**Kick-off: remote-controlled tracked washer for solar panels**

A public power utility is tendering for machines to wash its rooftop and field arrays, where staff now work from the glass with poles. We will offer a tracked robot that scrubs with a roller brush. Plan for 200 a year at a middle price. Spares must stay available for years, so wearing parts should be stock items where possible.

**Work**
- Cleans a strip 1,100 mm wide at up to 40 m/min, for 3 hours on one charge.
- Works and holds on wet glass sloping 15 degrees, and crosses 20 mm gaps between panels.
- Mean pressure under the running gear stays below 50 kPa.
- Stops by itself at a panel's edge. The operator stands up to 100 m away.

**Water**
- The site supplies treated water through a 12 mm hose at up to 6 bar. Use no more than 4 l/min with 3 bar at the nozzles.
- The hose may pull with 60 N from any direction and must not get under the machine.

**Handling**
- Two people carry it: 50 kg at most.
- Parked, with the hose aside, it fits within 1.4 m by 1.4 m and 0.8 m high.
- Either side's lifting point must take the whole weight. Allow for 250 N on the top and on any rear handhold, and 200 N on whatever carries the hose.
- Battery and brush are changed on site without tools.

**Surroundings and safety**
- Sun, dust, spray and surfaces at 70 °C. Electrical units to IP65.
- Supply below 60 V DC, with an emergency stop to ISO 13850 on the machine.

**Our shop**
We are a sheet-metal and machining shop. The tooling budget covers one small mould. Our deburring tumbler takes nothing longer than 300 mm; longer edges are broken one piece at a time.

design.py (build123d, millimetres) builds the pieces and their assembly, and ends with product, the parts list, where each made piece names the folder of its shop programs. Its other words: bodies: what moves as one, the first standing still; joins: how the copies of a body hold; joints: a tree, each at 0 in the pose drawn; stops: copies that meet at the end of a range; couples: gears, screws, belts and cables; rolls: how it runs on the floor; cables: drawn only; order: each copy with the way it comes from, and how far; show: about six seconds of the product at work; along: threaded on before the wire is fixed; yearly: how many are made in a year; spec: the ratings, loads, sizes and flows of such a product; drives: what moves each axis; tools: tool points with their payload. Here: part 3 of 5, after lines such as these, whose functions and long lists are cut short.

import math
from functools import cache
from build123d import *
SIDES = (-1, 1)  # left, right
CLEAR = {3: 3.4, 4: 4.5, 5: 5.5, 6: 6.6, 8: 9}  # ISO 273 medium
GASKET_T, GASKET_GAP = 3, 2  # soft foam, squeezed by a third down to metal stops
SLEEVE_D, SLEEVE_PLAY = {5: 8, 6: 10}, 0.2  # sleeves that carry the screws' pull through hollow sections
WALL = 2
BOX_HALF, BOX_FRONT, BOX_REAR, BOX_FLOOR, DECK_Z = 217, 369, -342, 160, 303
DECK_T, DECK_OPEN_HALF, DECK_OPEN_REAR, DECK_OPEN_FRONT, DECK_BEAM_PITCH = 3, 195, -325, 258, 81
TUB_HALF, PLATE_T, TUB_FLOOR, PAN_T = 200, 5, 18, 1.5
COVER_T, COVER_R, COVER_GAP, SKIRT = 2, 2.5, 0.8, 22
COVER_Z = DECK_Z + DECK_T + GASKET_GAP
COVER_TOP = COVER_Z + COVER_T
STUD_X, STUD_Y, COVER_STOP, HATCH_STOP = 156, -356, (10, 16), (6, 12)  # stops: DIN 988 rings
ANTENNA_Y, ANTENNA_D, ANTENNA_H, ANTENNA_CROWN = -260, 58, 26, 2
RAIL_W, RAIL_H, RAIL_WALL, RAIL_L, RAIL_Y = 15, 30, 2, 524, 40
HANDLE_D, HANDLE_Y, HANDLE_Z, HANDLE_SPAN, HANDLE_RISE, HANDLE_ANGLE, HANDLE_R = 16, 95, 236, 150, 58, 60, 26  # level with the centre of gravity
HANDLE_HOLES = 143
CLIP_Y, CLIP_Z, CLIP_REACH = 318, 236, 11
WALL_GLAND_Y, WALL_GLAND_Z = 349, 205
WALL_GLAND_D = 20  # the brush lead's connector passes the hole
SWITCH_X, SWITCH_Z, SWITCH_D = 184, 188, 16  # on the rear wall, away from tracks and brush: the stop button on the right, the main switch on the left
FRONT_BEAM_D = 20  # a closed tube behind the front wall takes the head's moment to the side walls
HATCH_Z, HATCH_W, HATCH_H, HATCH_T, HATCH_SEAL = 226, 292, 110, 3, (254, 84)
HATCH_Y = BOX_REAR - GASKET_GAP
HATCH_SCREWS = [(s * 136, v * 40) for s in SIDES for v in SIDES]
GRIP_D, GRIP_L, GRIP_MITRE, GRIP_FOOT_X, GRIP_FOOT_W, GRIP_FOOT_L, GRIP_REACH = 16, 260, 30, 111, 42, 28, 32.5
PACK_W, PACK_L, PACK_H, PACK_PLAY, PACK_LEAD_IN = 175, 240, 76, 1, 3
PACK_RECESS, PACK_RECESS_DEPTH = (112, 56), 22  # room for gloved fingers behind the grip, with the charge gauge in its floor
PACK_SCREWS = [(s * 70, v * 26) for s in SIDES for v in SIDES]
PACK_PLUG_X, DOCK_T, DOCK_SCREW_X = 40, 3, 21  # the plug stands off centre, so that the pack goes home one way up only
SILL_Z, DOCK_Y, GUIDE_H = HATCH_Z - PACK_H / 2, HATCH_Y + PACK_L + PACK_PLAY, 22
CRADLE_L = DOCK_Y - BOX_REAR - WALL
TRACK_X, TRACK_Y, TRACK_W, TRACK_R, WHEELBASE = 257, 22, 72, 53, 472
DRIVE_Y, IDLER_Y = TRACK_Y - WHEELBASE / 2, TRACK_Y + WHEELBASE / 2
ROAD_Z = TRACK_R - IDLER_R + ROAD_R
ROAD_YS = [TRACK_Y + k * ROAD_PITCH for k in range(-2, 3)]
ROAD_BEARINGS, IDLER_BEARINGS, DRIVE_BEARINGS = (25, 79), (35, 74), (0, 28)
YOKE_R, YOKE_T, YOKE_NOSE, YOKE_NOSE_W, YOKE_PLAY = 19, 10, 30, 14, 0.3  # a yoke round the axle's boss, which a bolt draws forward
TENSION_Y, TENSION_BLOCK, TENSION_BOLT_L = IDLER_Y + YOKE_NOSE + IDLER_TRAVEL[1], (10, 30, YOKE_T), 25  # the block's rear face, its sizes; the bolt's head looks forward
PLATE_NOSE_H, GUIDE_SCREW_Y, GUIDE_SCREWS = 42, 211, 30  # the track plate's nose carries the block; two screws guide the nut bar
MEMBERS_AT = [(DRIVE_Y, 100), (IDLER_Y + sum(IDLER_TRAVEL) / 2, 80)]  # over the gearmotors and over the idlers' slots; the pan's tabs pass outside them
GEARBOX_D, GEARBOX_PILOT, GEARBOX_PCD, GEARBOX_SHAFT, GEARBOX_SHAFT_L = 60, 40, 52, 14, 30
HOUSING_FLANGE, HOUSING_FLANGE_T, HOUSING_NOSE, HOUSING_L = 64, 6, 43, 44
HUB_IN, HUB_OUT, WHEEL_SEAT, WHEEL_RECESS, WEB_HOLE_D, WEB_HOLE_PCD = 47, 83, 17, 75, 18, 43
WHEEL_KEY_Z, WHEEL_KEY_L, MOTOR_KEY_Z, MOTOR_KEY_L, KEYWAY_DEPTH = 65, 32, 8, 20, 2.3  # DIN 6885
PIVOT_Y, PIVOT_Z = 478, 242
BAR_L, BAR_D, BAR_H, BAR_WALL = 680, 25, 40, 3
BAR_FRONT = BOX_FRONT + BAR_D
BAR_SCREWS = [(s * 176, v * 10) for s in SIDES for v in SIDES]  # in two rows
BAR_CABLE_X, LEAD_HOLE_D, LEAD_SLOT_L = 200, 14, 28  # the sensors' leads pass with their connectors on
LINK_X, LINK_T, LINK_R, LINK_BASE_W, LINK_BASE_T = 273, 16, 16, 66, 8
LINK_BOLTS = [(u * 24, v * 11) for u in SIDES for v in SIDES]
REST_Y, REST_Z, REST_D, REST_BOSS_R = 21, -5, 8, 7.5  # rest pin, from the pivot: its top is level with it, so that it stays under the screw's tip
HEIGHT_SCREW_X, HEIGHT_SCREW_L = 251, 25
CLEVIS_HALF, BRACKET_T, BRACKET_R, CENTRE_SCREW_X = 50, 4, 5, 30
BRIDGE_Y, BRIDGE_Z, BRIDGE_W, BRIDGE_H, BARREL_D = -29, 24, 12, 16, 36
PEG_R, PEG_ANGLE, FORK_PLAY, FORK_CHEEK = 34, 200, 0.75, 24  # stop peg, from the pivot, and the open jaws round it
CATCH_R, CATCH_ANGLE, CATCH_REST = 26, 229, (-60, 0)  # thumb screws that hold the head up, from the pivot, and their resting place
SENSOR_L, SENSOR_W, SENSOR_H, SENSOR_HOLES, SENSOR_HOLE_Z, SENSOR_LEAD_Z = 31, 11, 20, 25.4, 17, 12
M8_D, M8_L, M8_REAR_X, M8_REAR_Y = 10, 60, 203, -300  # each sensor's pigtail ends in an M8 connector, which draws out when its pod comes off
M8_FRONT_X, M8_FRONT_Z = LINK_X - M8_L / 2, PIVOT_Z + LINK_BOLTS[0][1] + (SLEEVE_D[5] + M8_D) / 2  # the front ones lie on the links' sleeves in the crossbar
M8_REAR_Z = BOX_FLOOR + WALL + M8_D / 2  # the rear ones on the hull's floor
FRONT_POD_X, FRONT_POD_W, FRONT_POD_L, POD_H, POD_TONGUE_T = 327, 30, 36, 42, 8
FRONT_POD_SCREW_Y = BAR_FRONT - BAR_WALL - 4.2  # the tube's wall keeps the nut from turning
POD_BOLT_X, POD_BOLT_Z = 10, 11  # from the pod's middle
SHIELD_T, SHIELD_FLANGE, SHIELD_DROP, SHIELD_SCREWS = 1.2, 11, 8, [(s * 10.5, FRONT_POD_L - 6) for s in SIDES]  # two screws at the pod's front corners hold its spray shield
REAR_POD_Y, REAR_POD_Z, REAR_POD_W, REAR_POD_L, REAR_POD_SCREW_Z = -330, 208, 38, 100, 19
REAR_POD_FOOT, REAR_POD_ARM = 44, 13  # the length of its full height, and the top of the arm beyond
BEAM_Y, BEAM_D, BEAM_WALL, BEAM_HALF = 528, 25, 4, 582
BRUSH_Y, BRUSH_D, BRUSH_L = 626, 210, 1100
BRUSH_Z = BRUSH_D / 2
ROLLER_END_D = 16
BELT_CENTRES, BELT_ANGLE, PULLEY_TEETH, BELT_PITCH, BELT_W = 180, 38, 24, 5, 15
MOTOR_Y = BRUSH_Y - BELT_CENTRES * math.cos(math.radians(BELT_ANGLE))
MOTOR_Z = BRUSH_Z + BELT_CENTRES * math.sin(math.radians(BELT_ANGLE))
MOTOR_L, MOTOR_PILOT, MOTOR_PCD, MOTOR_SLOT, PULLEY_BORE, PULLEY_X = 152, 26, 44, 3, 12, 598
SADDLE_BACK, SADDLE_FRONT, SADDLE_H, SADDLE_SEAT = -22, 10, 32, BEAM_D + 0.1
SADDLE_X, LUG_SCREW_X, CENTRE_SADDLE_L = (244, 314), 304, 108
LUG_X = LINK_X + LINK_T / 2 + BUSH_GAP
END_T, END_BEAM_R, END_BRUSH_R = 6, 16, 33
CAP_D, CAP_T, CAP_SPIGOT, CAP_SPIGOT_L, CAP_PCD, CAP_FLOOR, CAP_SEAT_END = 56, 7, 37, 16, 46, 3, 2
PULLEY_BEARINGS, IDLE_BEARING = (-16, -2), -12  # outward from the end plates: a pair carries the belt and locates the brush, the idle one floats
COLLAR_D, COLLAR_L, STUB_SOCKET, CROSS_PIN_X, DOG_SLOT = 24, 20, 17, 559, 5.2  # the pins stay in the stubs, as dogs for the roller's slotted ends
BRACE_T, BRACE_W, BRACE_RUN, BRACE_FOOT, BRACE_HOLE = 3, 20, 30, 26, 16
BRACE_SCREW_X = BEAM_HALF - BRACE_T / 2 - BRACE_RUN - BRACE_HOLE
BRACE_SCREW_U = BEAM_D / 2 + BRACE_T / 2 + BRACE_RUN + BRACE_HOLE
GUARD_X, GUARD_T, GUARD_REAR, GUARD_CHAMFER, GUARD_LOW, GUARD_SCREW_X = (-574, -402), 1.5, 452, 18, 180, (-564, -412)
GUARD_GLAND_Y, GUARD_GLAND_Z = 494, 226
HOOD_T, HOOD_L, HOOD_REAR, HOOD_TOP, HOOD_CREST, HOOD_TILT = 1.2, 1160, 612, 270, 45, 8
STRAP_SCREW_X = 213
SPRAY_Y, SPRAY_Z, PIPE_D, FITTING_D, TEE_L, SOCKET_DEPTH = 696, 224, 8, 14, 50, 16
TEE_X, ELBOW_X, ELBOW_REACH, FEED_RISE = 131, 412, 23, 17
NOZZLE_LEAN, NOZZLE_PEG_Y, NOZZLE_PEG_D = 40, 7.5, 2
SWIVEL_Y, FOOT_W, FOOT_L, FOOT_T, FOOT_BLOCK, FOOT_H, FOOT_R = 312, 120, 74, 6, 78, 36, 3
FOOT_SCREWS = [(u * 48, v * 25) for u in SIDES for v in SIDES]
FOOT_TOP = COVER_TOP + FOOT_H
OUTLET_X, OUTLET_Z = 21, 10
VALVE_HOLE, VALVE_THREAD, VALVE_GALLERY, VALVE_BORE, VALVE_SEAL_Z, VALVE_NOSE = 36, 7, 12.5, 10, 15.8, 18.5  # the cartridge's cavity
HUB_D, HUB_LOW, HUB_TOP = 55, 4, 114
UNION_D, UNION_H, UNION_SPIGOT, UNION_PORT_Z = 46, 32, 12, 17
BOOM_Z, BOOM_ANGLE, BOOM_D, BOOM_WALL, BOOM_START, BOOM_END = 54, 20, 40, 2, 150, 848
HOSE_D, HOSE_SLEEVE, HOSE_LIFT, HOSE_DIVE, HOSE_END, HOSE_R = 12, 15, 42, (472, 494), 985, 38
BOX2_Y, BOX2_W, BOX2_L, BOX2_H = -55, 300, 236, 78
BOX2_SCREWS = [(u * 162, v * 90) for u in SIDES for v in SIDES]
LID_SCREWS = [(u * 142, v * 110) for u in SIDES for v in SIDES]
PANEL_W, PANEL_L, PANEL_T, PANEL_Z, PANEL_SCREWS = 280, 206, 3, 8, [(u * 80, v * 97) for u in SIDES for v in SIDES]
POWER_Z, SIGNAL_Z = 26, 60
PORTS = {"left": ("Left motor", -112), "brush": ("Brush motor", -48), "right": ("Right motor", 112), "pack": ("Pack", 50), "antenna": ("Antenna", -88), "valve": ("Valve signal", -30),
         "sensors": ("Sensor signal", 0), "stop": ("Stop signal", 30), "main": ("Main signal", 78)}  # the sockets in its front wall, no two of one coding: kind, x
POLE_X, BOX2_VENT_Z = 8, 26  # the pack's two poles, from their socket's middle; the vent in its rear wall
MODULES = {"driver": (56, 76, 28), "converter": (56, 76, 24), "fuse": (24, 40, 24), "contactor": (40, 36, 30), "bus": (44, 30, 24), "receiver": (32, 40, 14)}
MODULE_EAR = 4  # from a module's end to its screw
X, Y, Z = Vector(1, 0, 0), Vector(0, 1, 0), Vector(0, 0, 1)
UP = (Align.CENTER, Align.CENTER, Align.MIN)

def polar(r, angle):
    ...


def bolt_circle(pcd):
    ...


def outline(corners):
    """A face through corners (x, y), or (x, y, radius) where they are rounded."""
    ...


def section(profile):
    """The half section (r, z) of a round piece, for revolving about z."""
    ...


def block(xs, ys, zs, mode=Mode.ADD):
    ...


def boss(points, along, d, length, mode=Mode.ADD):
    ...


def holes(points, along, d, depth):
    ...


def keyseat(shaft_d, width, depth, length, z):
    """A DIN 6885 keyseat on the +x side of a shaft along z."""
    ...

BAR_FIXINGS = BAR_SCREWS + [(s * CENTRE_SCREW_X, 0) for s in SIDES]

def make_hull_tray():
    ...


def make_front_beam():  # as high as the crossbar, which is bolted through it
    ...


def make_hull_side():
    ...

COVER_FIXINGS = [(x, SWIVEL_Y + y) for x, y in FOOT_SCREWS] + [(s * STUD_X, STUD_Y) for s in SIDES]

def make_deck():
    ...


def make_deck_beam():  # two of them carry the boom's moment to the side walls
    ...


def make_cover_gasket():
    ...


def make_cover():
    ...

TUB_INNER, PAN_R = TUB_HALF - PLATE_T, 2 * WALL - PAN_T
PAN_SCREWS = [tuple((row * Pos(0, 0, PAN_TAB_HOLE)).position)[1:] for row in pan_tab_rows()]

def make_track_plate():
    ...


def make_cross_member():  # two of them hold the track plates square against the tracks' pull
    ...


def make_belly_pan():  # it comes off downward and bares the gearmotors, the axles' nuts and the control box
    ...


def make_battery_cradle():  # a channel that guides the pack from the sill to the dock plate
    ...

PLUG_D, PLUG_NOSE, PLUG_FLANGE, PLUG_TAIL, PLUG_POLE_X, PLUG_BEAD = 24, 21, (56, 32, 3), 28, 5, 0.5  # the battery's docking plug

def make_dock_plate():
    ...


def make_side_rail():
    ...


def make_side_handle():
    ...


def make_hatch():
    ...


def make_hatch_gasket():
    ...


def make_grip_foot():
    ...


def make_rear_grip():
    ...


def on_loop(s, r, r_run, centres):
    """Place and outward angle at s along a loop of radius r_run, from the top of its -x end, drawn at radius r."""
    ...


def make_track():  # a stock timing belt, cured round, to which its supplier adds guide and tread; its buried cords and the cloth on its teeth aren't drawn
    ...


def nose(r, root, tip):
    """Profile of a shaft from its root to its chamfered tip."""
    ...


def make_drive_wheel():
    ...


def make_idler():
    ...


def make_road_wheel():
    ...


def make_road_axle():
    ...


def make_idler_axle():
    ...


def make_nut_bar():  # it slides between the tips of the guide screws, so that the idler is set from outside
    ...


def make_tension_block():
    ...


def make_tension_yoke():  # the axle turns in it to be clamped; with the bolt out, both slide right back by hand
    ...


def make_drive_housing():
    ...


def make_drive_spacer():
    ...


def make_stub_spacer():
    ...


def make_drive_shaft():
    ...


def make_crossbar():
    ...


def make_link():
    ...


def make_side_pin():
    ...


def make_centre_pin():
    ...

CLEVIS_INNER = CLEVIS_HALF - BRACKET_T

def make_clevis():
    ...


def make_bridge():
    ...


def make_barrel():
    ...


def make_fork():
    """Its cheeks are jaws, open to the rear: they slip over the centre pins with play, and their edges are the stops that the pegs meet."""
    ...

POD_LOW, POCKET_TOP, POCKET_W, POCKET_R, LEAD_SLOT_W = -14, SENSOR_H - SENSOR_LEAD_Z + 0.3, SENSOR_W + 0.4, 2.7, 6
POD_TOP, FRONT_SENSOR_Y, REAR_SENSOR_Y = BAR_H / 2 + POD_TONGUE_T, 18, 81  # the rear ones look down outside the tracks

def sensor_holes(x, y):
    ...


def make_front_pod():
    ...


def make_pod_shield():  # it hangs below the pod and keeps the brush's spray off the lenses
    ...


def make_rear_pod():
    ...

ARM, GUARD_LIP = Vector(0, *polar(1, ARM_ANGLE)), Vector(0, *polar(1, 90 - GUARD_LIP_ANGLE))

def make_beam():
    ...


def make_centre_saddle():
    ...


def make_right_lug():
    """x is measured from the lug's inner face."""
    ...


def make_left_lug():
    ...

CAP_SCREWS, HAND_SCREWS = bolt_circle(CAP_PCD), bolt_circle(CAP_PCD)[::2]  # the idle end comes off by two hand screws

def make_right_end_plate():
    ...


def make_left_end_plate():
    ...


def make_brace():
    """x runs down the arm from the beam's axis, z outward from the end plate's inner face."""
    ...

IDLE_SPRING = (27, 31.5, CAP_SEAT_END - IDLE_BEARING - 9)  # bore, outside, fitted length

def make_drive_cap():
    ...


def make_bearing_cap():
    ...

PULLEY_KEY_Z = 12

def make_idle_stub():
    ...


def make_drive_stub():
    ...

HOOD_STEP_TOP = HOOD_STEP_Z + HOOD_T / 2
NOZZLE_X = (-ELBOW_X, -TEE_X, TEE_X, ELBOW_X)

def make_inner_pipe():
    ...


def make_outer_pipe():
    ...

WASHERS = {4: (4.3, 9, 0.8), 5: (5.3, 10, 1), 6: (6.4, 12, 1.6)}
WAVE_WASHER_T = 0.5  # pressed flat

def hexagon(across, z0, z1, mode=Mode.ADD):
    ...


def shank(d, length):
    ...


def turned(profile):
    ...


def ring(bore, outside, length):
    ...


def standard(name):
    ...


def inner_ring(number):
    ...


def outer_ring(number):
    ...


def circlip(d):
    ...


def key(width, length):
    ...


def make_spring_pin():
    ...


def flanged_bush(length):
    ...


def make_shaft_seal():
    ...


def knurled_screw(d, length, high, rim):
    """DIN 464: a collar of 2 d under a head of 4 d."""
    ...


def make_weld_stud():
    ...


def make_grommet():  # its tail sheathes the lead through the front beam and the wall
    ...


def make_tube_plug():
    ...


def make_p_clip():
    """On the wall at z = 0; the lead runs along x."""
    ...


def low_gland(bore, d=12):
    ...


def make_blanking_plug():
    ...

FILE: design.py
# ---------------------------------------------------------------- bought units

TRACK_MOTOR_L, GEARBOX_L, MOTOR_D, MOTOR_LEAD_Z, MOTOR_LEAD_REACH, MOTOR_SHAFT_L = 168, 58, 57, -83, 38, 40


def gearmotor(gearbox_d, length, pilot, pcd, shaft_d):
    """The case; its mounting face lies at z = 0."""
    with BuildPart() as case:
        revolve(section([(0, -length), (MOTOR_D / 2, -length, 3), (MOTOR_D / 2, -GEARBOX_L), (gearbox_d / 2, -GEARBOX_L), (gearbox_d / 2, 0), (pilot / 2, 0), (pilot / 2, 1.5), (0, 1.5)]), Axis.Z)
        holes([(0, 0, -12)], Z, shaft_d + 0.1, 14)
        holes([(x, y, 0) for x, y in bolt_circle(pcd)], -Z, 5, 11)
    return case.part


def make_track_motor():
    with BuildPart() as case:
        add(gearmotor(GEARBOX_D, TRACK_MOTOR_L, GEARBOX_PILOT - 0.04, GEARBOX_PCD, GEARBOX_SHAFT))
        boss([(0, 0, MOTOR_LEAD_Z)], X, 16, MOTOR_LEAD_REACH)
    return case.part


def output_shaft(d, length, key_w, key_depth, key_l, key_z):
    with BuildPart() as shaft:
        revolve(section([(0, -11.9), *nose(d / 2, -11.9, length), (0, length)]), Axis.Z)
        keyseat(d, key_w, key_depth, key_l, key_z)
    return shaft.part


PULLEY_OD, PULLEY_GROOVE, PULLEY_HUB_L, PULLEY_FLANGE, PULLEY_FACE = 37.05, 2.16, 8, 1.5, 17  # HTD 5M
BELT_X = PULLEY_X + PULLEY_HUB_L + PULLEY_FLANGE + PULLEY_FACE / 2


def make_pulley():
    low, high, floor = PULLEY_HUB_L + PULLEY_FLANGE, PULLEY_HUB_L + PULLEY_FLANGE + PULLEY_FACE, PULLEY_OD / 2 - PULLEY_GROOVE
    groove = outline([(floor, -1.53, 1.48), (PULLEY_OD / 2 + 0.3, -1.63), (PULLEY_OD / 2 + 0.3, 1.63), (floor, 1.53, 1.48)])
    with BuildPart() as pulley:
        revolve(section([(PULLEY_BORE / 2, 0), (13.5, 0), (13.5, PULLEY_HUB_L), (21, PULLEY_HUB_L), (21, low), (PULLEY_OD / 2, low), (PULLEY_OD / 2, high), (21, high),
                         (21, high + PULLEY_FLANGE), (PULLEY_BORE / 2, high + PULLEY_FLANGE)]), Axis.Z)
        with BuildSketch(Plane.XY.offset(low)):
            with PolarLocations(0, PULLEY_TEETH):
                add(groove)
        extrude(amount=PULLEY_FACE, mode=Mode.SUBTRACT)
        block((0, PULLEY_BORE / 2 + 1.8), (-2, 2), (0, high + PULLEY_FLANGE), Mode.SUBTRACT)
        for way in (X, Y):
            holes([(0, 0, PULLEY_HUB_L / 2)], way, 5, 14)
    return pulley.part


def make_belt():
    pitch_r = PULLEY_TEETH * BELT_PITCH / (2 * math.pi)
    flank = [(0.58, 2.51), (1.07, 2.18), (1.44, 1.54), (1.8, 0.57)]  # along the belt, inside its pitch line
    tooth = [(-u, h) for u, h in flank[::-1]] + flank
    inside = [on_loop((k + 0.5) * BELT_PITCH + u, pitch_r - h, pitch_r, BELT_CENTRES)[:2] for k in range(2 * BELT_CENTRES // BELT_PITCH + PULLEY_TEETH) for u, h in tooth]
    with BuildPart() as belt:
        with BuildSketch():
            SlotCenterToCenter(BELT_CENTRES, 2 * (pitch_r + 1.17))
            Polygon(*inside[::-1], align=None, mode=Mode.SUBTRACT)
        extrude(amount=BELT_W / 2, both=True)
    return belt.part


def make_brush_roller():
    half = BRUSH_L / 2
    end = [(BRUSH_D / 2, half), *nose(ROLLER_END_D / 2 - 0.03, half, half + STUB_SOCKET - 1), (0, half + STUB_SOCKET - 1)]
    with BuildPart() as roller:
        revolve(section([*((r, -z) for r, z in end[::-1]), *end]), Axis.Z)
        with BuildSketch(Plane.YZ):  # open slots, whose floors the pins bear on
            with Locations([(0, s * (CROSS_PIN_X - 2.5 + STUB_SOCKET / 2)) for s in SIDES]):
                SlotOverall(STUB_SOCKET, DOG_SLOT, rotation=90)
        extrude(amount=ROLLER_END_D, both=True, mode=Mode.SUBTRACT)
    return roller.part


def make_sensor():
    """Along y; its lead leaves on the y axis and it looks down."""
    with BuildPart() as sensor:
        block((-SENSOR_W / 2, SENSOR_W / 2), (-SENSOR_L / 2, SENSOR_L / 2), (-SENSOR_LEAD_Z, SENSOR_H - SENSOR_LEAD_Z))
        fillet(sensor.edges().filter_by(Axis.Z), POCKET_R)
        holes(sensor_holes(-SENSOR_W, 0), X, 3, 2 * SENSOR_W)
        holes([(0, v * 5, -SENSOR_LEAD_Z) for v in SIDES], Z, 7, 0.5)  # lenses
    return sensor.part


def make_antenna():
    r = ANTENNA_D / 2
    return turned([(1.7, -14), (6, -14), (6, 0), (r, 0), (r, ANTENNA_H - ANTENNA_CROWN, 4), (r / 2, ANTENNA_H, 3 * ANTENNA_D / 2), (0, ANTENNA_H), (0, 2), (1.7, 2)])


PLUG_ENTERS, PLUG_WALL, PLUG_PIN = PLUG_NOSE - DOCK_T - PACK_PLAY, 1.5, 5.7


def make_battery():
    """z runs in from the hatch."""
    r, floor, catch = PLUG_D / 2 + 0.15, PACK_L - PLUG_ENTERS - 1, PACK_L - PLUG_ENTERS + 3.5
    way = section([(r - PLUG_WALL - 0.5, PACK_L), (r - PLUG_WALL - 0.5, floor), (r + PLUG_BEAD, floor), (r + PLUG_BEAD, catch - PLUG_BEAD), (r, catch), (r, PACK_L - 3), (r + 2, PACK_L)])
    with BuildPart() as pack:
        with BuildSketch():
            RectangleRounded(PACK_W, PACK_H, 5)
        extrude(amount=PACK_L)
        chamfer(pack.edges().group_by(Axis.Z)[-1], PACK_LEAD_IN)
        with BuildSketch():
            RectangleRounded(*PACK_RECESS, 8)
        extrude(amount=PACK_RECESS_DEPTH, mode=Mode.SUBTRACT)
        holes([(9 * k, -18, PACK_RECESS_DEPTH) for k in range(-2, 3)], Z, 5, 0.5)  # the gauge's lamps
        holes([(x, y, 0) for x, y in PACK_SCREWS], Z, 5, 11)
        with Locations((PACK_PLUG_X, 0, 0)):  # its socket, with a flared mouth and a groove for the plug's bead
            add(Solid.revolve(way, 360, Axis.Z), mode=Mode.SUBTRACT)
        holes([(PACK_PLUG_X + s * PLUG_POLE_X, 0, PACK_L) for s in SIDES], -Z, PLUG_PIN, PLUG_ENTERS)
    return pack.part


def make_battery_plug():
    """Its flange lies on z = 0. The slit shroud leads the pack in, and its bead keeps it there when the thumb screws are out."""
    r, tip = PLUG_D / 2, -PLUG_NOSE
    with BuildPart() as plug:
        revolve(section([(0, 0), (r - PLUG_WALL, 0), (r - PLUG_WALL, tip), (r - 0.5, tip), (r + PLUG_BEAD, tip + 2), (r + PLUG_BEAD, tip + 2.9), (r, tip + 3.5), (r, PLUG_TAIL, 2), (0, PLUG_TAIL)]), Axis.Z)
        with Locations([Location((0, 0, tip), (0, 0, 45 * k)) for k in range(4)]):
            Box(2 * PLUG_D, 1.5, PLUG_ENTERS - 1, align=UP, mode=Mode.SUBTRACT)
        with BuildSketch():
            RectangleRounded(*PLUG_FLANGE[:2], 5)
            with Locations([(s * DOCK_SCREW_X, 0) for s in SIDES]):
                Circle(CLEAR[4] / 2, mode=Mode.SUBTRACT)
        extrude(amount=PLUG_FLANGE[2])
        boss([(s * PLUG_POLE_X, 0, 0) for s in SIDES], -Z, PLUG_PIN, PLUG_NOSE - 4)
    return plug.part


STOP_TRAVEL, STOP_DEEP, MAIN_TRAVEL, MAIN_DEEP = 4, 34, 2, 32


def switch_body(d, collar, high, deep, stem):
    return turned([(0, -deep), (d / 2 - 1, -deep), (d / 2 - 1, -12), (d / 2, -12), (d / 2, 0), (collar / 2, 0), (collar / 2, high, 1), (stem / 2 + 0.1, high), (stem / 2 + 0.1, -6), (0, -6)])


def make_stop_head():
    return turned([(0, STOP_TRAVEL - 6), (6.5, STOP_TRAVEL - 6), (6.5, 13), (20, 13, 1.5), (20, 26, 8), (0, 26)])


def make_main_button():
    return turned([(0, MAIN_TRAVEL - 6), (6, MAIN_TRAVEL - 6), (6, 4, 1), (0, 4)])


def switch_nut(d):
    with BuildPart() as nut:
        hexagon(d + 3, 0, 4)
        holes([(0, 0, 0)], Z, d, 4)
    return nut.part


BOX2_WALL, LID_T, SOCKET_TAIL = 3, 4, 12

POWER_SHELL = {"z": POWER_Z, "thread": 20, "pitch": 1.5, "flange": 26, "face": 4, "mate": 16, "reach": 9, "body": 24, "length": 52}
PACK_SHELL = {**POWER_SHELL, "thread": 32, "flange": 38, "mate": 24, "body": 36}
SIGNAL_SHELL = {"z": SIGNAL_Z, "thread": 10, "pitch": 0.75, "flange": 13, "face": 3, "mate": 8, "reach": 6.5, "body": 12.5, "length": 36.5}  # M8, IEC 61076-2-104
SENSOR_SHELL = {"z": SIGNAL_Z, "thread": 16, "pitch": 1.5, "flange": 20, "face": 3, "mate": 12, "reach": 8, "body": 19, "length": 46}  # M12, IEC 61076-2-101
COAX_SHELL = {"z": SIGNAL_Z, "thread": 8, "pitch": 0.75, "flange": 11, "face": 3, "mate": 6, "reach": 5, "body": 9, "length": 20}  # as slim as an SMA plug: it passes the antenna's nut


def contacts(d, r, angles):
    return [(*polar(r, angle), d) for angle in angles]


SHELLS = {  # pins: the contacts and coding pegs (x, y, d) that let a plug into its own socket only; the motors' signal contacts are left out
    **{kind: {**POWER_SHELL, "pins": contacts(2.5, 2.6, (90, 210, 330)) + contacts(1.5, 5.8, (90, code))} for kind, code in (("Left motor", 150), ("Right motor", 30), ("Brush motor", 270))},
    "Pack": {**PACK_SHELL, "pins": contacts(5.7, POLE_X, (0, 180)) + contacts(3, POLE_X, (90,))},
    "Sensor signal": {**SENSOR_SHELL, "pins": contacts(0.8, 2.75, range(0, 315, 45)) + [(0, 0, 0.8)]},
    "Stop signal": {**SIGNAL_SHELL, "pins": contacts(1, 1.9, (15, 165, 240, 300))},
    "Main signal": {**SIGNAL_SHELL, "pins": contacts(1, 1.7, (0, 90, 180))},
    "Valve signal": {**SIGNAL_SHELL, "pins": contacts(0.8, 2, (35, 90, 145, 225, 315))},
    "Antenna": {**COAX_SHELL, "pins": [(0, 0, 0.9)]}}


def panel_socket(thread, flange, face, mate, reach, pins, **_):
    floor = face - reach - 0.5
    with BuildPart() as socket:
        revolve(section([*shank(thread, SOCKET_TAIL), (flange / 2, 0), *nose(flange / 2, 0, face)[1:], (mate / 2, face), (mate / 2, floor), (0, floor)]), Axis.Z)
        for x, y, d in pins:
            boss([(x, y, floor)], Z, d, reach - 1)
    return socket.part


def cable_plug(mate, reach, body, length, pins, **_):
    r = body / 2
    with BuildPart() as plug:
        revolve(section([(0, -reach), *nose(mate / 2, 0, -reach)[::-1], (r, 0), (r, 0.25 * length), (r - 1, 0.25 * length), (r - 1, 0.7 * length), (r - 1.5, 0.7 * length), (r - 1.5, length, 2),
                         (0, length)]), Axis.Z)
        for x, y, d in pins:
            holes([(x, y, -reach)], Z, d + 0.1, reach - 1)
    return plug.part


def make_box_base():
    with BuildPart() as base:
        with BuildSketch():
            RectangleRounded(BOX2_W, BOX2_L, 6)
        extrude(amount=BOX2_H)
        with BuildSketch(Plane.XY.offset(BOX2_WALL)):
            RectangleRounded(BOX2_W - 2 * BOX2_WALL, BOX2_L - 2 * BOX2_WALL, 3)
        extrude(amount=BOX2_H, mode=Mode.SUBTRACT)
        with BuildSketch():  # mounting ears
            with Locations(BOX2_SCREWS):
                RectangleRounded(26, 20, 4)
                Circle(CLEAR[5] / 2, mode=Mode.SUBTRACT)
        extrude(amount=BOX2_WALL)
        boss([(x, y, 0) for x, y in LID_SCREWS], Z, 12, BOX2_H)
        boss([(x, y, 0) for x, y in PANEL_SCREWS], Z, 10, PANEL_Z)
        holes([(x, y, BOX2_H) for x, y in LID_SCREWS], -Z, 4, 12)
        holes([(x, y, PANEL_Z) for x, y in PANEL_SCREWS], -Z, 4, 6)
        for kind, x in PORTS.values():
            holes([(x, -BOX2_L / 2, SHELLS[kind]["z"])], Y, SHELLS[kind]["thread"], BOX2_WALL)
        holes([(0, BOX2_L / 2, BOX2_VENT_Z)], -Y, 12.2, BOX2_WALL)
    return base.part


def make_box_lid():
    with BuildPart() as lid:
        with BuildSketch():
            RectangleRounded(BOX2_W, BOX2_L, 6)
            with Locations(LID_SCREWS):
                Circle(CLEAR[4] / 2, mode=Mode.SUBTRACT)
        extrude(amount=LID_T)
    return lid.part


def module(kind):
    w, length, h = MODULES[kind]
    with BuildPart() as unit:
        Box(w, length, h, align=UP)
        chamfer(unit.edges().group_by(Axis.Z)[-1], 1)
        with BuildSketch():
            RectangleRounded(14, length + 4 * MODULE_EAR, 2)
            with Locations([(0, v * (length / 2 + MODULE_EAR)) for v in SIDES]):
                Circle(CLEAR[3] / 2, mode=Mode.SUBTRACT)
        extrude(amount=2)
    return unit.part


CONNECTOR_X, CONNECTOR_Y, CONNECTOR_Z, CONNECTOR_D, CONNECTOR_L = -356, 336, 225, 18, 42


def make_inline_connector():
    r = CONNECTOR_D / 2
    return turned([(0, 0), (r - 3.5, 0), (r - 1, 6), (r - 1, 14), (r, 14), (r, 28), (r - 1, 28), (r - 1, CONNECTOR_L - 6), (r - 3.5, CONNECTOR_L), (0, CONNECTOR_L)])


def make_sensor_connector():
    r, half = M8_D / 2, M8_L / 2
    end = [(r, 5), (r - 1, 5), (r - 1, 7), (r, 7), (r, half - 4), (r - 2, half), (0, half)]
    return turned([*((u, half - z) for u, z in end[::-1]), *((u, half + z) for u, z in end)])


VALVE_DROP = 52


def make_valve():  # only its hexagon stops it; the O-ring on its nose, squeezed 20%, parts the inlet from the outlet
    r, floor, neck = VALVE_BORE / 2 - 0.04, VALVE_BORE / 2 - 1.2, VALVE_THREAD - 0.5
    with BuildPart() as valve:
        revolve(section([(0, -VALVE_DROP), (15, -VALVE_DROP, 2), (15, -12, 2), (8, -12), (8, neck), (r, neck), (r, VALVE_SEAL_Z - 1), (floor, VALVE_SEAL_Z - 1), (floor, VALVE_SEAL_Z + 1),
                         *nose(r, VALVE_SEAL_Z + 1, VALVE_NOSE), (0, VALVE_NOSE)]), Axis.Z)
        hexagon(22, -8, 0)
        holes([(0, 0, VALVE_NOSE)], -Z, 5, VALVE_NOSE - OUTLET_Z + 2)
        holes([(-VALVE_BORE, 0, OUTLET_Z)], X, 4, 2 * VALVE_BORE)
    return valve.part


OUTLET_L, INLET_L, INLET_SEAT = 21, 16, 2


def push_in(tube_d, thread_d, thread_l, length, seat_z):
    r = tube_d / 2
    with BuildPart() as fitting:
        revolve(section([*shank(thread_d, thread_l), (r + 2.8, 0), (r + 2.8, length - 2.5), (r + 1, length - 2.5), (r + 1, length - 1.4), (r + 2, length - 1.4), (r + 2, length), (0, length)]), Axis.Z)
        hexagon(tube_d + 6, 0, 5)
        holes([(0, 0, seat_z)], Z, tube_d, length)
        holes([(0, 0, -thread_l)], Z, tube_d * 2 / 3, length)
    return fitting.part


REGULATOR_SEAT, REGULATOR_L = 28, 46  # the feed tube's seat and mouth, from the outlet fitting's mouth


def make_regulator():  # its stem plugs into the outlet fitting, whose toothed ring grips it; piston and spring aren't drawn
    stem, tip = (PIPE_D + 0.09) / 2, 3 - OUTLET_L
    with BuildPart() as regulator:
        revolve(section([(0, tip), *nose(stem, 4, tip)[::-1], (14, 4, 1), (14, 34, 1), (7, 34), (7, REGULATOR_L), (0, REGULATOR_L)]), Axis.Z)
        boss([(0, 0, 19)], -Y, 18, 28)  # the adjuster, on top
        holes([(0, 0, tip)], Z, 5, REGULATOR_SEAT - tip)
        holes([(0, 0, REGULATOR_SEAT)], Z, PIPE_D, REGULATOR_L - REGULATOR_SEAT)
    return regulator.part


def on_boom(along, lift=0):
    """A point of the boom's upright middle plane, from the top of the swivel's foot."""
    (u, w), (du, dw) = polar(along, BOOM_ANGLE), polar(lift, BOOM_ANGLE + 90)
    return Vector(0, -u - du, BOOM_Z + w + dw)


def make_hose():
    port_z = HUB_TOP + UNION_PORT_Z
    knee = (port_z - on_boom(0, HOSE_LIFT).Z) / math.sin(math.radians(BOOM_ANGLE))
    start, bends = Vector(0, -UNION_D / 2 - INLET_SEAT, port_z), [on_boom(knee, HOSE_LIFT), on_boom(HOSE_DIVE[0], HOSE_LIFT), on_boom(HOSE_DIVE[1])]
    with BuildPart() as hose:
        for d, corners, mode in ((HOSE_D, [start, *bends, on_boom(HOSE_END)], Mode.ADD),
                                 (HOSE_SLEEVE, [start - Y * (INLET_L - INLET_SEAT + 1), *bends[:2], (bends[1] + bends[2]) / 2], Mode.ADD),
                                 (HOSE_D * 2 / 3, [start, *bends, on_boom(HOSE_END)], Mode.SUBTRACT)):
            with BuildLine():
                FilletPolyline(*corners, radius=HOSE_R)
            with BuildSketch(Plane(corners[0], z_dir=-Y)):
                Circle(d / 2)
            sweep(mode=mode)
    return hose.part


STEM_L, BANJO_D, BANJO_T, NOZZLE_NUT_H, FEED_MOUTH = 9.5, 11, 4.5, 5.5, -3
STEM_TOP = HOOD_STEP_TOP - SPRAY_Z


def spray_fitting(ends, stem):
    """A push-in fitting along x, with sockets at the given ends and a threaded stem below or a feed port above."""
    with BuildPart() as fitting:
        reach = TEE_L / 2 if len(ends) == 2 else ELBOW_REACH
        for s in ends:
            boss([(-s * 6, 0, 0)], s * X, FITTING_D - 3, reach + 6)
            boss([(s * (reach - SOCKET_DEPTH), 0, 0)], s * X, FITTING_D, SOCKET_DEPTH - 2.5)
        if stem:
            boss([(0, 0, 0)], -Z, 10, -STEM_TOP)
            hexagon(12, STEM_TOP, STEM_TOP + 6)
            boss([(0, 0, STEM_TOP)], -Z, 6, STEM_L)
            holes([(0, 0, 0)], -Z, 3, STEM_L - STEM_TOP)
            holes([(0, -3, STEM_TOP - HOOD_T - BANJO_T / 2)], Y, 2, 6)
        else:
            block((2 - reach, FEED_MOUTH), (-4, 4), (0, FEED_RISE))
            boss([(FEED_MOUTH, 0, FEED_RISE)], -X, FITTING_D - 1, reach)
            holes([(FEED_MOUTH, 0, FEED_RISE)], -X, PIPE_D, reach - 4)
            holes([(-21, 0, FEED_RISE - 2)], Vector(17, 0, 3 - FEED_RISE), 4, 22)
        for s in ends:
            holes([(-s * 3, 0, 0)], s * X, PIPE_D - 2, reach)
            holes([(s * reach, 0, 0)], -s * X, PIPE_D - 0.09, SOCKET_DEPTH)  # its toothed ring grips the pipe
    return fitting.part


JET_ROOT, JET_WAY, JET_L = Vector(0, 9, -BANJO_T / 2), Vector(0, *polar(1, NOZZLE_LEAN - 90)), 7


def make_nozzle():  # a banjo on the fitting's stem, under the hood; its peg keeps the fan square to the way of travel
    with BuildPart() as nozzle:
        boss([(0, 0, 0)], -Z, BANJO_D, BANJO_T)
        block((-3, 3), (0, JET_ROOT.Y + 1.8), (-BANJO_T, 0))
        boss([JET_ROOT], JET_WAY, 5, JET_L)
        boss([(0, NOZZLE_PEG_Y, 0)], Z, NOZZLE_PEG_D, HOOD_T)
        holes([(0, 0, 0)], -Z, 6, BANJO_T)
        holes([(0, 0, JET_ROOT.Z - 1)], Z, 8.5, 2)
        holes([(0, 0, JET_ROOT.Z)], Y, 1.8, JET_ROOT.Y + 0.5)
        holes([JET_ROOT], JET_WAY, 2, JET_L - 2)
        holes([JET_ROOT], JET_WAY, 1.2, JET_L)
        with BuildSketch(Plane(JET_ROOT + JET_WAY * JET_L, x_dir=JET_WAY, z_dir=X)):  # the notch that spreads the fan
            add(outline([(-1.2, 0), (0, -0.7), (0, 0.7)]))
        extrude(amount=3, both=True, mode=Mode.SUBTRACT)
    return nozzle.part


def make_nozzle_nut():
    with BuildPart() as nut:
        hexagon(9, 0, NOZZLE_NUT_H)
        holes([(0, 0, 0)], Z, 6, NOZZLE_NUT_H - 1)
    return nut.part


# ---------------------------------------------------------------- assembly

def at(origin, z_dir=Z, x_dir=None):
    return Plane(origin, x_dir=x_dir, z_dir=z_dir).location


def outward(s, x, y, z, x_dir=Y):
    """On side s, with its z axis pointing away from the middle."""
    return at((s * x, y, z), s * X, x_dir)


def inward(s, x, y, z, x_dir=Y):
    return at((s * x, y, z), -s * X, x_dir)


def up(z):
    return Pos(0, 0, z)


def down(z):
    return at((0, 0, z), -Z, X)


def in_keyseat(shaft_d, depth, z):
    return at((shaft_d / 2 - depth, 0, z), X, Z)


BELT_WAY, BOOM_WAY = Vector(0, *polar(1, -BELT_ANGLE)), on_boom(1) - on_boom(0)
KEY_WAY = Vector(0, *polar(1, -BELT_ANGLE - 180 / PULLEY_TEETH))  # half a tooth off the belt's line
DRIVES = [outward(s, TUB_HALF, DRIVE_Y, TRACK_R) for s in SIDES]
IDLERS = [outward(s, TUB_HALF, IDLER_Y, TRACK_R) for s in SIDES]
ROADS = [outward(s, TUB_HALF, y, ROAD_Z) for s in SIDES for y in ROAD_YS]
TENSIONERS = [outward(s, TUB_HALF, TENSION_Y + TENSION_BLOCK[0] / 2, TRACK_R) for s in SIDES]
FRONT_PODS = [Pos(s * FRONT_POD_X, BAR_FRONT, PIVOT_Z) for s in SIDES]
REAR_PODS = [at((s * BOX_HALF, REAR_POD_Y, REAR_POD_Z), Z, -s * Y) for s in SIDES]
SENSORS = [(pod * Pos(0, y, 0), s, width) for pods, y, width in ((FRONT_PODS, FRONT_SENSOR_Y, FRONT_POD_W), (REAR_PODS, REAR_SENSOR_Y, REAR_POD_W)) for pod, s in zip(pods, SIDES)]
HATCH, PIVOT, BEAM = at((0, HATCH_Y, HATCH_Z), -Y, X), Pos(0, PIVOT_Y, PIVOT_Z), Pos(0, BEAM_Y, PIVOT_Z)
PACK = at((0, HATCH_Y, HATCH_Z), Y, X)
DOCK = at((PACK_PLUG_X, DOCK_Y + DOCK_T, HATCH_Z), Y, X)
STOP, MAIN = (at((s * SWITCH_X, BOX_REAR, SWITCH_Z), -Y, X) for s in (1, -1))
WALL_GLANDS = [outward(s, BOX_HALF, WALL_GLAND_Y, WALL_GLAND_Z) for s in SIDES]
GUARD_GLAND, ANTENNA = at((GUARD_X[1], GUARD_GLAND_Y, GUARD_GLAND_Z), X, Y), Pos(0, ANTENNA_Y, COVER_TOP)
STUBS = [outward(s, BRUSH_L / 2, BRUSH_Y, BRUSH_Z, KEY_WAY) for s in SIDES]
CAPS = [outward(s, BEAM_HALF + END_T, BRUSH_Y, BRUSH_Z) for s in SIDES]
BRUSH_BEARINGS = [*(CAPS[0] * up(z) for z in PULLEY_BEARINGS), CAPS[1] * up(IDLE_BEARING)]
BRACES = [outward(s, BEAM_HALF, BEAM_Y, PIVOT_Z, ARM) for s in SIDES]
MOTOR, CASE = (outward(-1, x, MOTOR_Y, MOTOR_Z, BELT_WAY) for x in (BEAM_HALF, BEAM_HALF + END_T))
PULLEYS = [outward(-1, PULLEY_X, y, z, KEY_WAY) for y, z in ((MOTOR_Y, MOTOR_Z), (BRUSH_Y, BRUSH_Z))]
FOOT, SWIVEL, BOX2 = Pos(0, SWIVEL_Y, COVER_TOP), Pos(0, SWIVEL_Y, FOOT_TOP), at((0, BOX2_Y, BOX_FLOOR), -Z, X)
BOOM = SWIVEL * at(on_boom(0), BOOM_WAY, X)
NOZZLES = [Pos(x, SPRAY_Y, HOOD_STEP_TOP - HOOD_T) for x in NOZZLE_X]
PORT_PLACES = {name: BOX2 * at((x, -BOX2_L / 2, SHELLS[kind]["z"]), -Y, X) for name, (kind, x) in PORTS.items()}
PLUG_PLACES = {name: PORT_PLACES[name] * up(SHELLS[kind]["face"]) for name, (kind, _) in PORTS.items()}
BOX2_VENT = BOX2 * at((0, BOX2_L / 2, BOX2_VENT_Z), Y, X)
PEG_Y, PEG_Z = PIVOT_Y + polar(PEG_R, PEG_ANGLE)[0], PIVOT_Z + polar(PEG_R, PEG_ANGLE)[1]
HEIGHT_Y, HEIGHT_TOP = PIVOT_Y + REST_Y, PIVOT_Z + REST_Z + REST_D / 2 + HEIGHT_SCREW_L
FRONT_BEAM_REAR, BAR_Y = BOX_FRONT - WALL - FRONT_BEAM_D, BOX_FRONT + BAR_D / 2
SENSOR_CONNECTORS = [*(outward(s, M8_FRONT_X, BAR_Y, M8_FRONT_Z) for s in SIDES), *(at((s * M8_REAR_X, M8_REAR_Y, M8_REAR_Z), Y) for s in SIDES)]
HOUSING_SCREWS, MOTOR_SCREWS = bolt_circle(GEARBOX_PCD), bolt_circle(MOTOR_PCD)

if __name__ == "__main__":
    side, plate, rail, handle, grip_foot = make_hull_side(), make_track_plate(), make_side_rail(), make_side_handle(), make_grip_foot()
    track, drive_wheel, idler, road_wheel = make_track(), make_drive_wheel(), make_idler(), make_road_wheel()
    road_axle, idler_axle, tensioner, housing, drive_shaft = make_road_axle(), make_idler_axle(), make_tension_block(), make_drive_housing(), make_drive_shaft()
    link, side_pin, centre_pin, front_pod, rear_pod = make_link(), make_side_pin(), make_centre_pin(), make_front_pod(), make_rear_pod()
    brace, inner_pipe, outer_pipe, nozzle_nut = make_brace(), make_inner_pipe(), make_outer_pipe(), make_nozzle_nut()
    sockets, plugs = ({name: make(**SHELLS[kind]) for name, (kind, _) in PORTS.items()} for make in (panel_socket, cable_plug))
    track_motor, track_output = make_track_motor(), output_shaft(GEARBOX_SHAFT, GEARBOX_SHAFT_L, 5, 3, MOTOR_KEY_L, MOTOR_KEY_Z + PLATE_T)
    brush_output = output_shaft(PULLEY_BORE, MOTOR_SHAFT_L, 4, 2.5, 20, PULLEY_X - BEAM_HALF + PULLEY_KEY_Z)
    seal, sensor, pulley, thumb_screw, stud, grommet, tube_plug, p_clip = make_shaft_seal(), make_sensor(), make_pulley(), knurled_screw(5, 10, 11.5, 4), make_weld_stud(), make_grommet(), make_tube_plug(), make_p_clip()
    wheel_washer, pod_washer, lug_bush, hand_screw = ring(8.4, 24, 2), ring(5.3, 15, 1), flanged_bush(10), knurled_screw(4, 12, 9.5, 3.5)
    spring_pin, tee, elbow, nozzle, driver = make_spring_pin(), spray_fitting(SIDES, True), spray_fitting((1,), True), make_nozzle(), module("driver")
    deck_beam, cross_member, nut_bar, yoke, drive_spacer, pod_shield = make_deck_beam(), make_cross_member(), make_nut_bar(), make_tension_yoke(), make_drive_spacer(), make_pod_shield()
    sensor_connector, wall_nut, beam_sleeve = make_sensor_connector(), switch_nut(WALL_GLAND_D), ring(WASHERS[6][0], SLEEVE_D[6], FRONT_BEAM_D - BAR_WALL)
    cover_stop, hatch_stop = ring(*COVER_STOP, GASKET_GAP), ring(*HATCH_STOP, GASKET_GAP)
    rail_sleeve, clevis_sleeve, link_sleeve = (ring(WASHERS[d][0], SLEEVE_D[d], length) for d, length in ((6, RAIL_W - RAIL_WALL), (6, BAR_D - BAR_WALL), (5, BAR_D - BAR_WALL)))
    assembly = Compound(children=[
        Location() * make_hull_tray(),  # Hull tray-1
        *[Pos(s * (BOX_HALF - WALL / 2), 0, 0) * side for s in SIDES],  # Hull side
        Pos(0, FRONT_BEAM_REAR + FRONT_BEAM_D / 2, PIVOT_Z) * make_front_beam(),  # Front beam-1
        up(DECK_Z) * make_deck(),  # Deck-1
        *[Pos(0, SWIVEL_Y + v * DECK_BEAM_PITCH / 2, DECK_Z - RAIL_H / 2) * deck_beam for v in SIDES],  # Deck beam
        *[Pos(s * (TUB_HALF - PLATE_T / 2) - PLATE_T / 2, 0, 0) * plate for s in SIDES],  # Track plate
        *[Pos(0, y, z) * cross_member for y, z in MEMBERS_AT],  # Cross member
        Location() * make_belly_pan(),  # Belly pan-1
        *[inward(s, TUB_INNER - PAN_T, y, z) * standard("Pan clinch nut") for s in SIDES for y, z in PAN_SCREWS],  # Pan clinch nut
        *[outward(s, TUB_HALF, y, z) * standard("Pan screw") for s in SIDES for y, z in PAN_SCREWS],  # Pan screw
        Pos(0, DOCK_Y - CRADLE_L / 2, SILL_Z) * make_battery_cradle(),  # Battery cradle-1
        Pos(0, DOCK_Y, 0) * make_dock_plate(),  # Dock plate-1
        *[at((s * (BOX_HALF + RAIL_W / 2), RAIL_Y, HANDLE_Z), s * Z, s * X) * rail for s in SIDES],  # Side rail
        *[outward(s, BOX_HALF, HANDLE_Y + v * HANDLE_HOLES / 2, HANDLE_Z) * rail_sleeve for s in SIDES for v in SIDES],  # Rail sleeve
        *[at((x, BOX_REAR + WALL, HATCH_Z + z), Y) * standard("Hatch clinch nut") for x, z in HATCH_SCREWS],  # Hatch clinch nut
        *[Pos(x, BOX2_Y + y, BOX_FLOOR + WALL) * standard("Floor clinch nut") for x, y in BOX2_SCREWS],  # Floor clinch nut
        *[inward(s, BOX_HALF - WALL, REAR_POD_Y, REAR_POD_Z + REAR_POD_SCREW_Z) * standard("Side clinch nut") for s in SIDES],  # Side clinch nut
        *[at((x, SWIVEL_Y + y, DECK_Z), -Z) * standard("Deck clinch nut") for x, y in FOOT_SCREWS],  # Deck clinch nut
        *[outward(s, BOX_HALF + RAIL_W, HANDLE_Y, HANDLE_Z) * handle for s in SIDES],  # Side handle
        *[inward(s, BOX_HALF - WALL, HANDLE_Y + v * HANDLE_HOLES / 2, HANDLE_Z) * standard("Handle screw") for s in SIDES for v in SIDES],  # Handle screw
        *[at((s * BAR_CABLE_X, FRONT_BEAM_REAR, PIVOT_Z), -Y) * grommet for s in SIDES],  # Grommet
        *[at((s * (BOX_HALF - WALL), CLIP_Y, CLIP_Z), -s * X, -s * Y) * p_clip for s in SIDES],  # P-clip
        *[outward(s, BOX_HALF, CLIP_Y, CLIP_Z) * standard("Clip screw") for s in SIDES],  # Clip screw
        *[inward(s, BOX_HALF - WALL - 2, CLIP_Y, CLIP_Z) * standard("Clip nut") for s in SIDES],  # Clip nut
        WALL_GLANDS[0] * low_gland(7.2, WALL_GLAND_D),  # Split gland-1
        WALL_GLANDS[1] * make_blanking_plug(),  # Blanking plug-1
        *[place * down(-WALL) * wall_nut for place in WALL_GLANDS],  # Wall nut
        GUARD_GLAND * low_gland(7.2),  # Low gland-1
        BOX2_VENT * low_gland(3),  # Vent plug-1
        *[place * down(-t) * standard("Gland nut") for place, t in ((BOX2_VENT, BOX2_WALL), (GUARD_GLAND, GUARD_T), (ANTENNA, COVER_T))],  # Gland nut

        up(DECK_Z + DECK_T) * make_cover_gasket(),  # Cover gasket-1
        *[Pos(x, y, DECK_Z + DECK_T) * cover_stop for x, y in COVER_FIXINGS],  # Cover stop
        up(COVER_Z) * make_cover(),  # Cover-1
        ANTENNA * make_antenna(),  # Antenna-1
        *[at((s * STUD_X, STUD_Y, COVER_Z), -Z) * stud for s in SIDES],  # Weld stud
        *[at((s * STUD_X, STUD_Y, DECK_Z), -Z) * standard("Cover washer") for s in SIDES],  # Cover washer
        *[at((s * STUD_X, STUD_Y, DECK_Z - WASHERS[5][2]), -Z) * standard("Cover nut") for s in SIDES],  # Cover nut

        HATCH * make_hatch(),  # Hatch-1
        HATCH * up(-GASKET_T) * make_hatch_gasket(),  # Hatch gasket-1
        *[HATCH * Pos(x, y, -GASKET_GAP) * hatch_stop for x, y in HATCH_SCREWS],  # Hatch stop
        *[place * thumb_screw for place in (*(HATCH * Pos(x, y, HATCH_T) for x, y in HATCH_SCREWS), *(outward(s, CLEVIS_HALF, PIVOT_Y + CATCH_REST[0], PIVOT_Z + CATCH_REST[1]) for s in SIDES))],  # Thumb screw
        *[HATCH * Pos(s * GRIP_FOOT_X, 0, HATCH_T) * grip_foot for s in SIDES],  # Grip foot
        HATCH * up(HATCH_T + GRIP_REACH) * make_rear_grip(),  # Rear grip-1
        *[PACK * Pos(s * GRIP_FOOT_X, 0, 0) * standard("Grip screw") for s in SIDES],  # Grip screw
        PACK * make_battery(),  # Battery-1
        DOCK * make_battery_plug(),  # Battery plug-1
        *[DOCK * Pos(s * DOCK_SCREW_X, 0, PLUG_FLANGE[2]) * standard("Dock screw") for s in SIDES],  # Dock screw
        *[HATCH * Pos(x, y, HATCH_T) * standard("Battery screw") for x, y in PACK_SCREWS],  # Battery screw
        STOP * switch_body(SWITCH_D, 20, 5, STOP_DEEP, 13),  # Stop switch-1
        STOP * make_stop_head(),  # Stop button-1
        STOP * down(-WALL) * switch_nut(SWITCH_D),  # Stop switch nut-1
        MAIN * switch_body(SWITCH_D, 18, 2.5, MAIN_DEEP, 12),  # Main switch-1
        MAIN * make_main_button(),  # Main button-1
        MAIN * down(-WALL) * switch_nut(SWITCH_D),  # Main switch nut-1

        *[place * up(-PLATE_T) * track_motor for place in DRIVES],  # Track gearmotor
        *[place * up(-PLATE_T) * track_output for place in DRIVES],  # Track gearmotor output
        *[place * in_keyseat(GEARBOX_SHAFT, 3, MOTOR_KEY_Z) * key(5, MOTOR_KEY_L) for place in DRIVES],  # Gearmotor key
        *[place * housing for place in DRIVES],  # Drive housing
        *[place * Pos(x, y, HOUSING_FLANGE_T) * standard("Housing screw") for place in DRIVES for x, y in HOUSING_SCREWS],  # Housing screw
        *[place * up(z) * outer_ring("6805") for place in DRIVES for z in DRIVE_BEARINGS],  # Drive bearing outer
        *[place * up(z) * inner_ring("6805") for place in DRIVES for z in DRIVE_BEARINGS],  # Drive bearing inner
        *[place * down(HOUSING_L) * seal for place in DRIVES],  # Shaft seal
        *[place * drive_shaft for place in DRIVES],  # Drive shaft
        *[place * up(DRIVE_BEARINGS[0] + 7) * drive_spacer for place in DRIVES],  # Drive spacer
        *[place * up(DRIVE_BEARINGS[1] + 7) * circlip(25) for place in DRIVES],  # Drive circlip
        *[place * in_keyseat(WHEEL_SEAT, 3, WHEEL_KEY_Z) * key(5, WHEEL_KEY_L) for place in DRIVES],  # Wheel key
        *[place * drive_wheel for place in DRIVES],  # Drive wheel
        *[place * up(HUB_OUT) * wheel_washer for place in DRIVES],  # Wheel washer
        *[place * up(HUB_OUT + 2) * standard("Wheel screw") for place in DRIVES],  # Wheel screw
        *[place * road_axle for place in ROADS],  # Road axle
        *[place * down(-PLATE_T) * standard("Road nut") for place in ROADS],  # Road nut
        *[place * road_wheel for place in ROADS],  # Road wheel
        *[place * up(z) * outer_ring("6000") for place in ROADS for z in ROAD_BEARINGS],  # Road bearing outer
        *[place * up(z) * inner_ring("6000") for place in ROADS for z in ROAD_BEARINGS],  # Road bearing inner
        *[place * up(ROAD_BEARINGS[1] + 8) * circlip(10) for place in ROADS],  # Road circlip
        *[place * idler_axle for place in IDLERS],  # Idler axle
        *[place * up(-PLATE_T) * nut_bar for place in IDLERS],  # Nut bar
        *[place * idler for place in IDLERS],  # Idler
        *[place * up(z) * outer_ring("6002") for place in IDLERS for z in IDLER_BEARINGS],  # Idler bearing outer
        *[place * up(z) * inner_ring("6002") for place in IDLERS for z in IDLER_BEARINGS],  # Idler bearing inner
        *[place * up(IDLER_BEARINGS[1] + 9) * circlip(15) for place in IDLERS],  # Idler circlip
        *[place * tensioner for place in TENSIONERS],  # Tension block
        *[outward(s, TUB_HALF, GUIDE_SCREW_Y, TRACK_R + v * GUIDE_SCREWS / 2) * standard("Guide screw") for s in SIDES for v in SIDES],  # Guide screw
        *[place * at((TENSION_BLOCK[0] / 2, 0, YOKE_T / 2), X, Y) * standard("Tension bolt") for place in TENSIONERS],  # Tension bolt
        *[place * Pos(YOKE_PLAY / 2, 0, 0) * yoke for place in IDLERS],  # Tension yoke
        *[outward(s, TRACK_X, TRACK_Y, TRACK_R) * track for s in SIDES],  # Track

        Pos(0, BAR_Y, PIVOT_Z) * make_crossbar(),  # Crossbar-1
        *[at((x, BOX_FRONT + BAR_WALL, PIVOT_Z + z), Y) * standard("Crossbar screw") for x, z in BAR_SCREWS],  # Crossbar screw
        *[at((x, FRONT_BEAM_REAR, PIVOT_Z + z), Y) * beam_sleeve for x, z in BAR_FIXINGS],  # Beam sleeve
        *[at((x, FRONT_BEAM_REAR, PIVOT_Z + z), -Y) * standard("Crossbar nut") for x, z in BAR_FIXINGS],  # Crossbar nut
        *[outward(s, BAR_L / 2, BOX_FRONT + BAR_D / 2, PIVOT_Z) * tube_plug for s in SIDES],  # Tube plug
        *[at((s * LINK_X + u, BOX_FRONT + BAR_WALL, PIVOT_Z + v), Y) * link_sleeve for s in SIDES for u, v in LINK_BOLTS],  # Link sleeve
        *[at((s * CENTRE_SCREW_X, BOX_FRONT + BAR_WALL, PIVOT_Z), Y) * clevis_sleeve for s in SIDES],  # Clevis sleeve
        *[Pos(s * LINK_X, PIVOT_Y, PIVOT_Z) * link for s in SIDES],  # Link
        *[at((s * LINK_X + u, BOX_FRONT, PIVOT_Z + v), -Y) * standard("Link bolt") for s in SIDES for u, v in LINK_BOLTS],  # Link bolt

        *[at((s * LINK_X + u, BAR_FRONT + LINK_BASE_T, PIVOT_Z + v), Y) * standard("Link nut") for s in SIDES for u, v in LINK_BOLTS],  # Link nut
        *[inward(s, LINK_X + LINK_T / 2, HEIGHT_Y, PIVOT_Z + REST_Z) * standard("Rest pin") for s in SIDES],  # Rest pin
        *[outward(s, LINK_X + LINK_T / 2, PIVOT_Y, PIVOT_Z) * side_pin for s in SIDES],  # Side pin
        *[inward(s, LINK_X - LINK_T / 2, PIVOT_Y, PIVOT_Z) * standard("Wave washer") for s in SIDES],  # Wave washer
        *[inward(s, LINK_X - LINK_T / 2 - WAVE_WASHER_T, PIVOT_Y, PIVOT_Z) * standard("Knurled nut") for s in SIDES],  # Knurled nut
        PIVOT * make_clevis(),  # Clevis-1
        *[at((s * CENTRE_SCREW_X, BAR_FRONT + BRACKET_T, PIVOT_Z), Y) * standard("Clevis screw") for s in SIDES],  # Clevis screw
        PIVOT * Pos(0, BRIDGE_Y, BRIDGE_Z) * make_bridge(),  # Bridge-1
        *[outward(s, CLEVIS_HALF, PIVOT_Y + BRIDGE_Y, PIVOT_Z + BRIDGE_Z) * standard("Bridge screw") for s in SIDES],  # Bridge screw
        outward(1, 0, PIVOT_Y, PIVOT_Z) * make_barrel(),  # Barrel-1
        *[outward(s, CLEVIS_HALF, PIVOT_Y, PIVOT_Z) * centre_pin for s in SIDES],  # Centre pin
        *[outward(s, CLEVIS_HALF, PEG_Y, PEG_Z) * standard("Stop peg") for s in SIDES],  # Stop peg
        *[inward(s, CLEVIS_INNER, PEG_Y, PEG_Z) * standard("Peg nut") for s in SIDES],  # Peg nut
        *[place * front_pod for place in FRONT_PODS],  # Front pod
        *[place * pod_shield for place in FRONT_PODS],  # Pod shield
        *[place * Pos(x, y, POD_TOP + SHIELD_T) * standard("Shield screw") for place in FRONT_PODS for x, y in SHIELD_SCREWS],  # Shield screw
        *[Pos(s * FRONT_POD_X, FRONT_POD_SCREW_Y, PIVOT_Z + BAR_H / 2 + POD_TONGUE_T) * pod_washer for s in SIDES],  # Pod washer
        *[Pos(s * FRONT_POD_X, FRONT_POD_SCREW_Y, PIVOT_Z + BAR_H / 2 + POD_TONGUE_T + 1) * standard("Front pod screw") for s in SIDES],  # Front pod screw
        *[at((s * FRONT_POD_X, FRONT_POD_SCREW_Y, PIVOT_Z + BAR_H / 2 - BAR_WALL), -Z, X) * standard("Front pod nut") for s in SIDES],  # Front pod nut
        *[at((s * (FRONT_POD_X - POD_BOLT_X), BOX_FRONT, PIVOT_Z + POD_BOLT_Z), -Y) * standard("Pod bolt") for s in SIDES],  # Pod bolt
        *[place * rear_pod for place in REAR_PODS],  # Rear pod
        *[place * at((0, REAR_POD_FOOT, REAR_POD_SCREW_Z), Y) * standard("Rear pod screw") for place in REAR_PODS],  # Rear pod screw
        *[place * Pos(s * (POCKET_W - SENSOR_W) / 2, 0, 0) * sensor for place, s, _ in SENSORS],  # Edge sensor
        *[place * outward(s, *p) * standard("Sensor screw") for place, s, width in SENSORS for p in sensor_holes(width / 2, 0)],  # Sensor screw
        *[place * sensor_connector for place in SENSOR_CONNECTORS],  # Sensor connector

        BEAM * make_beam(),  # Beam-1
        PIVOT * make_fork(),  # Fork-1
        BEAM * make_centre_saddle(),  # Centre saddle-1
        *[BEAM * at((s * CENTRE_SCREW_X, SADDLE_BACK - BRACKET_T, 0), -Y) * standard("Fork washer") for s in SIDES],  # Fork washer
        *[BEAM * at((s * CENTRE_SCREW_X, SADDLE_BACK - BRACKET_T - WASHERS[6][2], 0), -Y) * standard("Fork screw") for s in SIDES],  # Fork screw
        BEAM * Pos(-LUG_X, 0, 0) * make_left_lug(),  # Left lug-1
        BEAM * Pos(LUG_X, 0, 0) * make_right_lug(),  # Right lug-1
        *[inward(s, LUG_X, PIVOT_Y, PIVOT_Z) * lug_bush for s in SIDES],  # Lug bush
        *[BEAM * at((s * x, SADDLE_BACK, 0), -Y) * standard("Lug screw") for s in SIDES for x in (STRAP_SCREW_X, LUG_SCREW_X)],  # Lug screw
        *[Pos(s * HEIGHT_SCREW_X, HEIGHT_Y, HEIGHT_TOP) * standard("Height screw") for s in SIDES],  # Height screw
        *[Pos(s * HEIGHT_SCREW_X, HEIGHT_Y, PIVOT_Z + SADDLE_H / 2) * standard("Height nut") for s in SIDES],  # Height nut
        BEAM * Pos(-BEAM_HALF - END_T, 0, 0) * make_left_end_plate(),  # Left end plate-1
        BEAM * Pos(BEAM_HALF, 0, 0) * make_right_end_plate(),  # Right end plate-1
        *[place * brace for place in BRACES],  # Brace
        *[place * at((BEAM_D / 2 + BRACE_T, 0, BRACE_SCREW_X - BEAM_HALF), X) * standard("Brace screw") for place in BRACES],  # Brace screw
        *[place * at((BRACE_SCREW_U, 0, -BRACE_T), -Z) * standard("Brace foot screw") for place in BRACES],  # Brace foot screw
        CAPS[0] * make_drive_cap(),  # Drive cap-1
        CAPS[1] * make_bearing_cap(),  # Bearing cap-1
        *[CAPS[0] * Pos(x, y, CAP_T) * standard("Cap screw") for x, y in CAP_SCREWS],  # Cap screw
        *[CAPS[1] * Pos(x, y, CAP_T) * hand_screw for x, y in HAND_SCREWS],  # Hand screw
        BRUSH_BEARINGS[2] * up(9) * ring(*IDLE_SPRING),  # Wave spring-1
        BRUSH_BEARINGS[0] * up(9) * make_stub_spacer(),  # Stub spacer-1
        *[place * outer_ring("6002") for place in BRUSH_BEARINGS],  # Brush bearing outer
        *[place * inner_ring("6002") for place in BRUSH_BEARINGS],  # Brush bearing inner
        *[place * up(9) * circlip(15) for place in BRUSH_BEARINGS[1:]],  # Brush circlip
        outward(1, 0, BRUSH_Y, BRUSH_Z, KEY_WAY) * make_brush_roller(),  # Brush roller-1
        STUBS[0] * make_drive_stub(),  # Drive stub-1
        STUBS[1] * make_idle_stub(),  # Idle stub-1
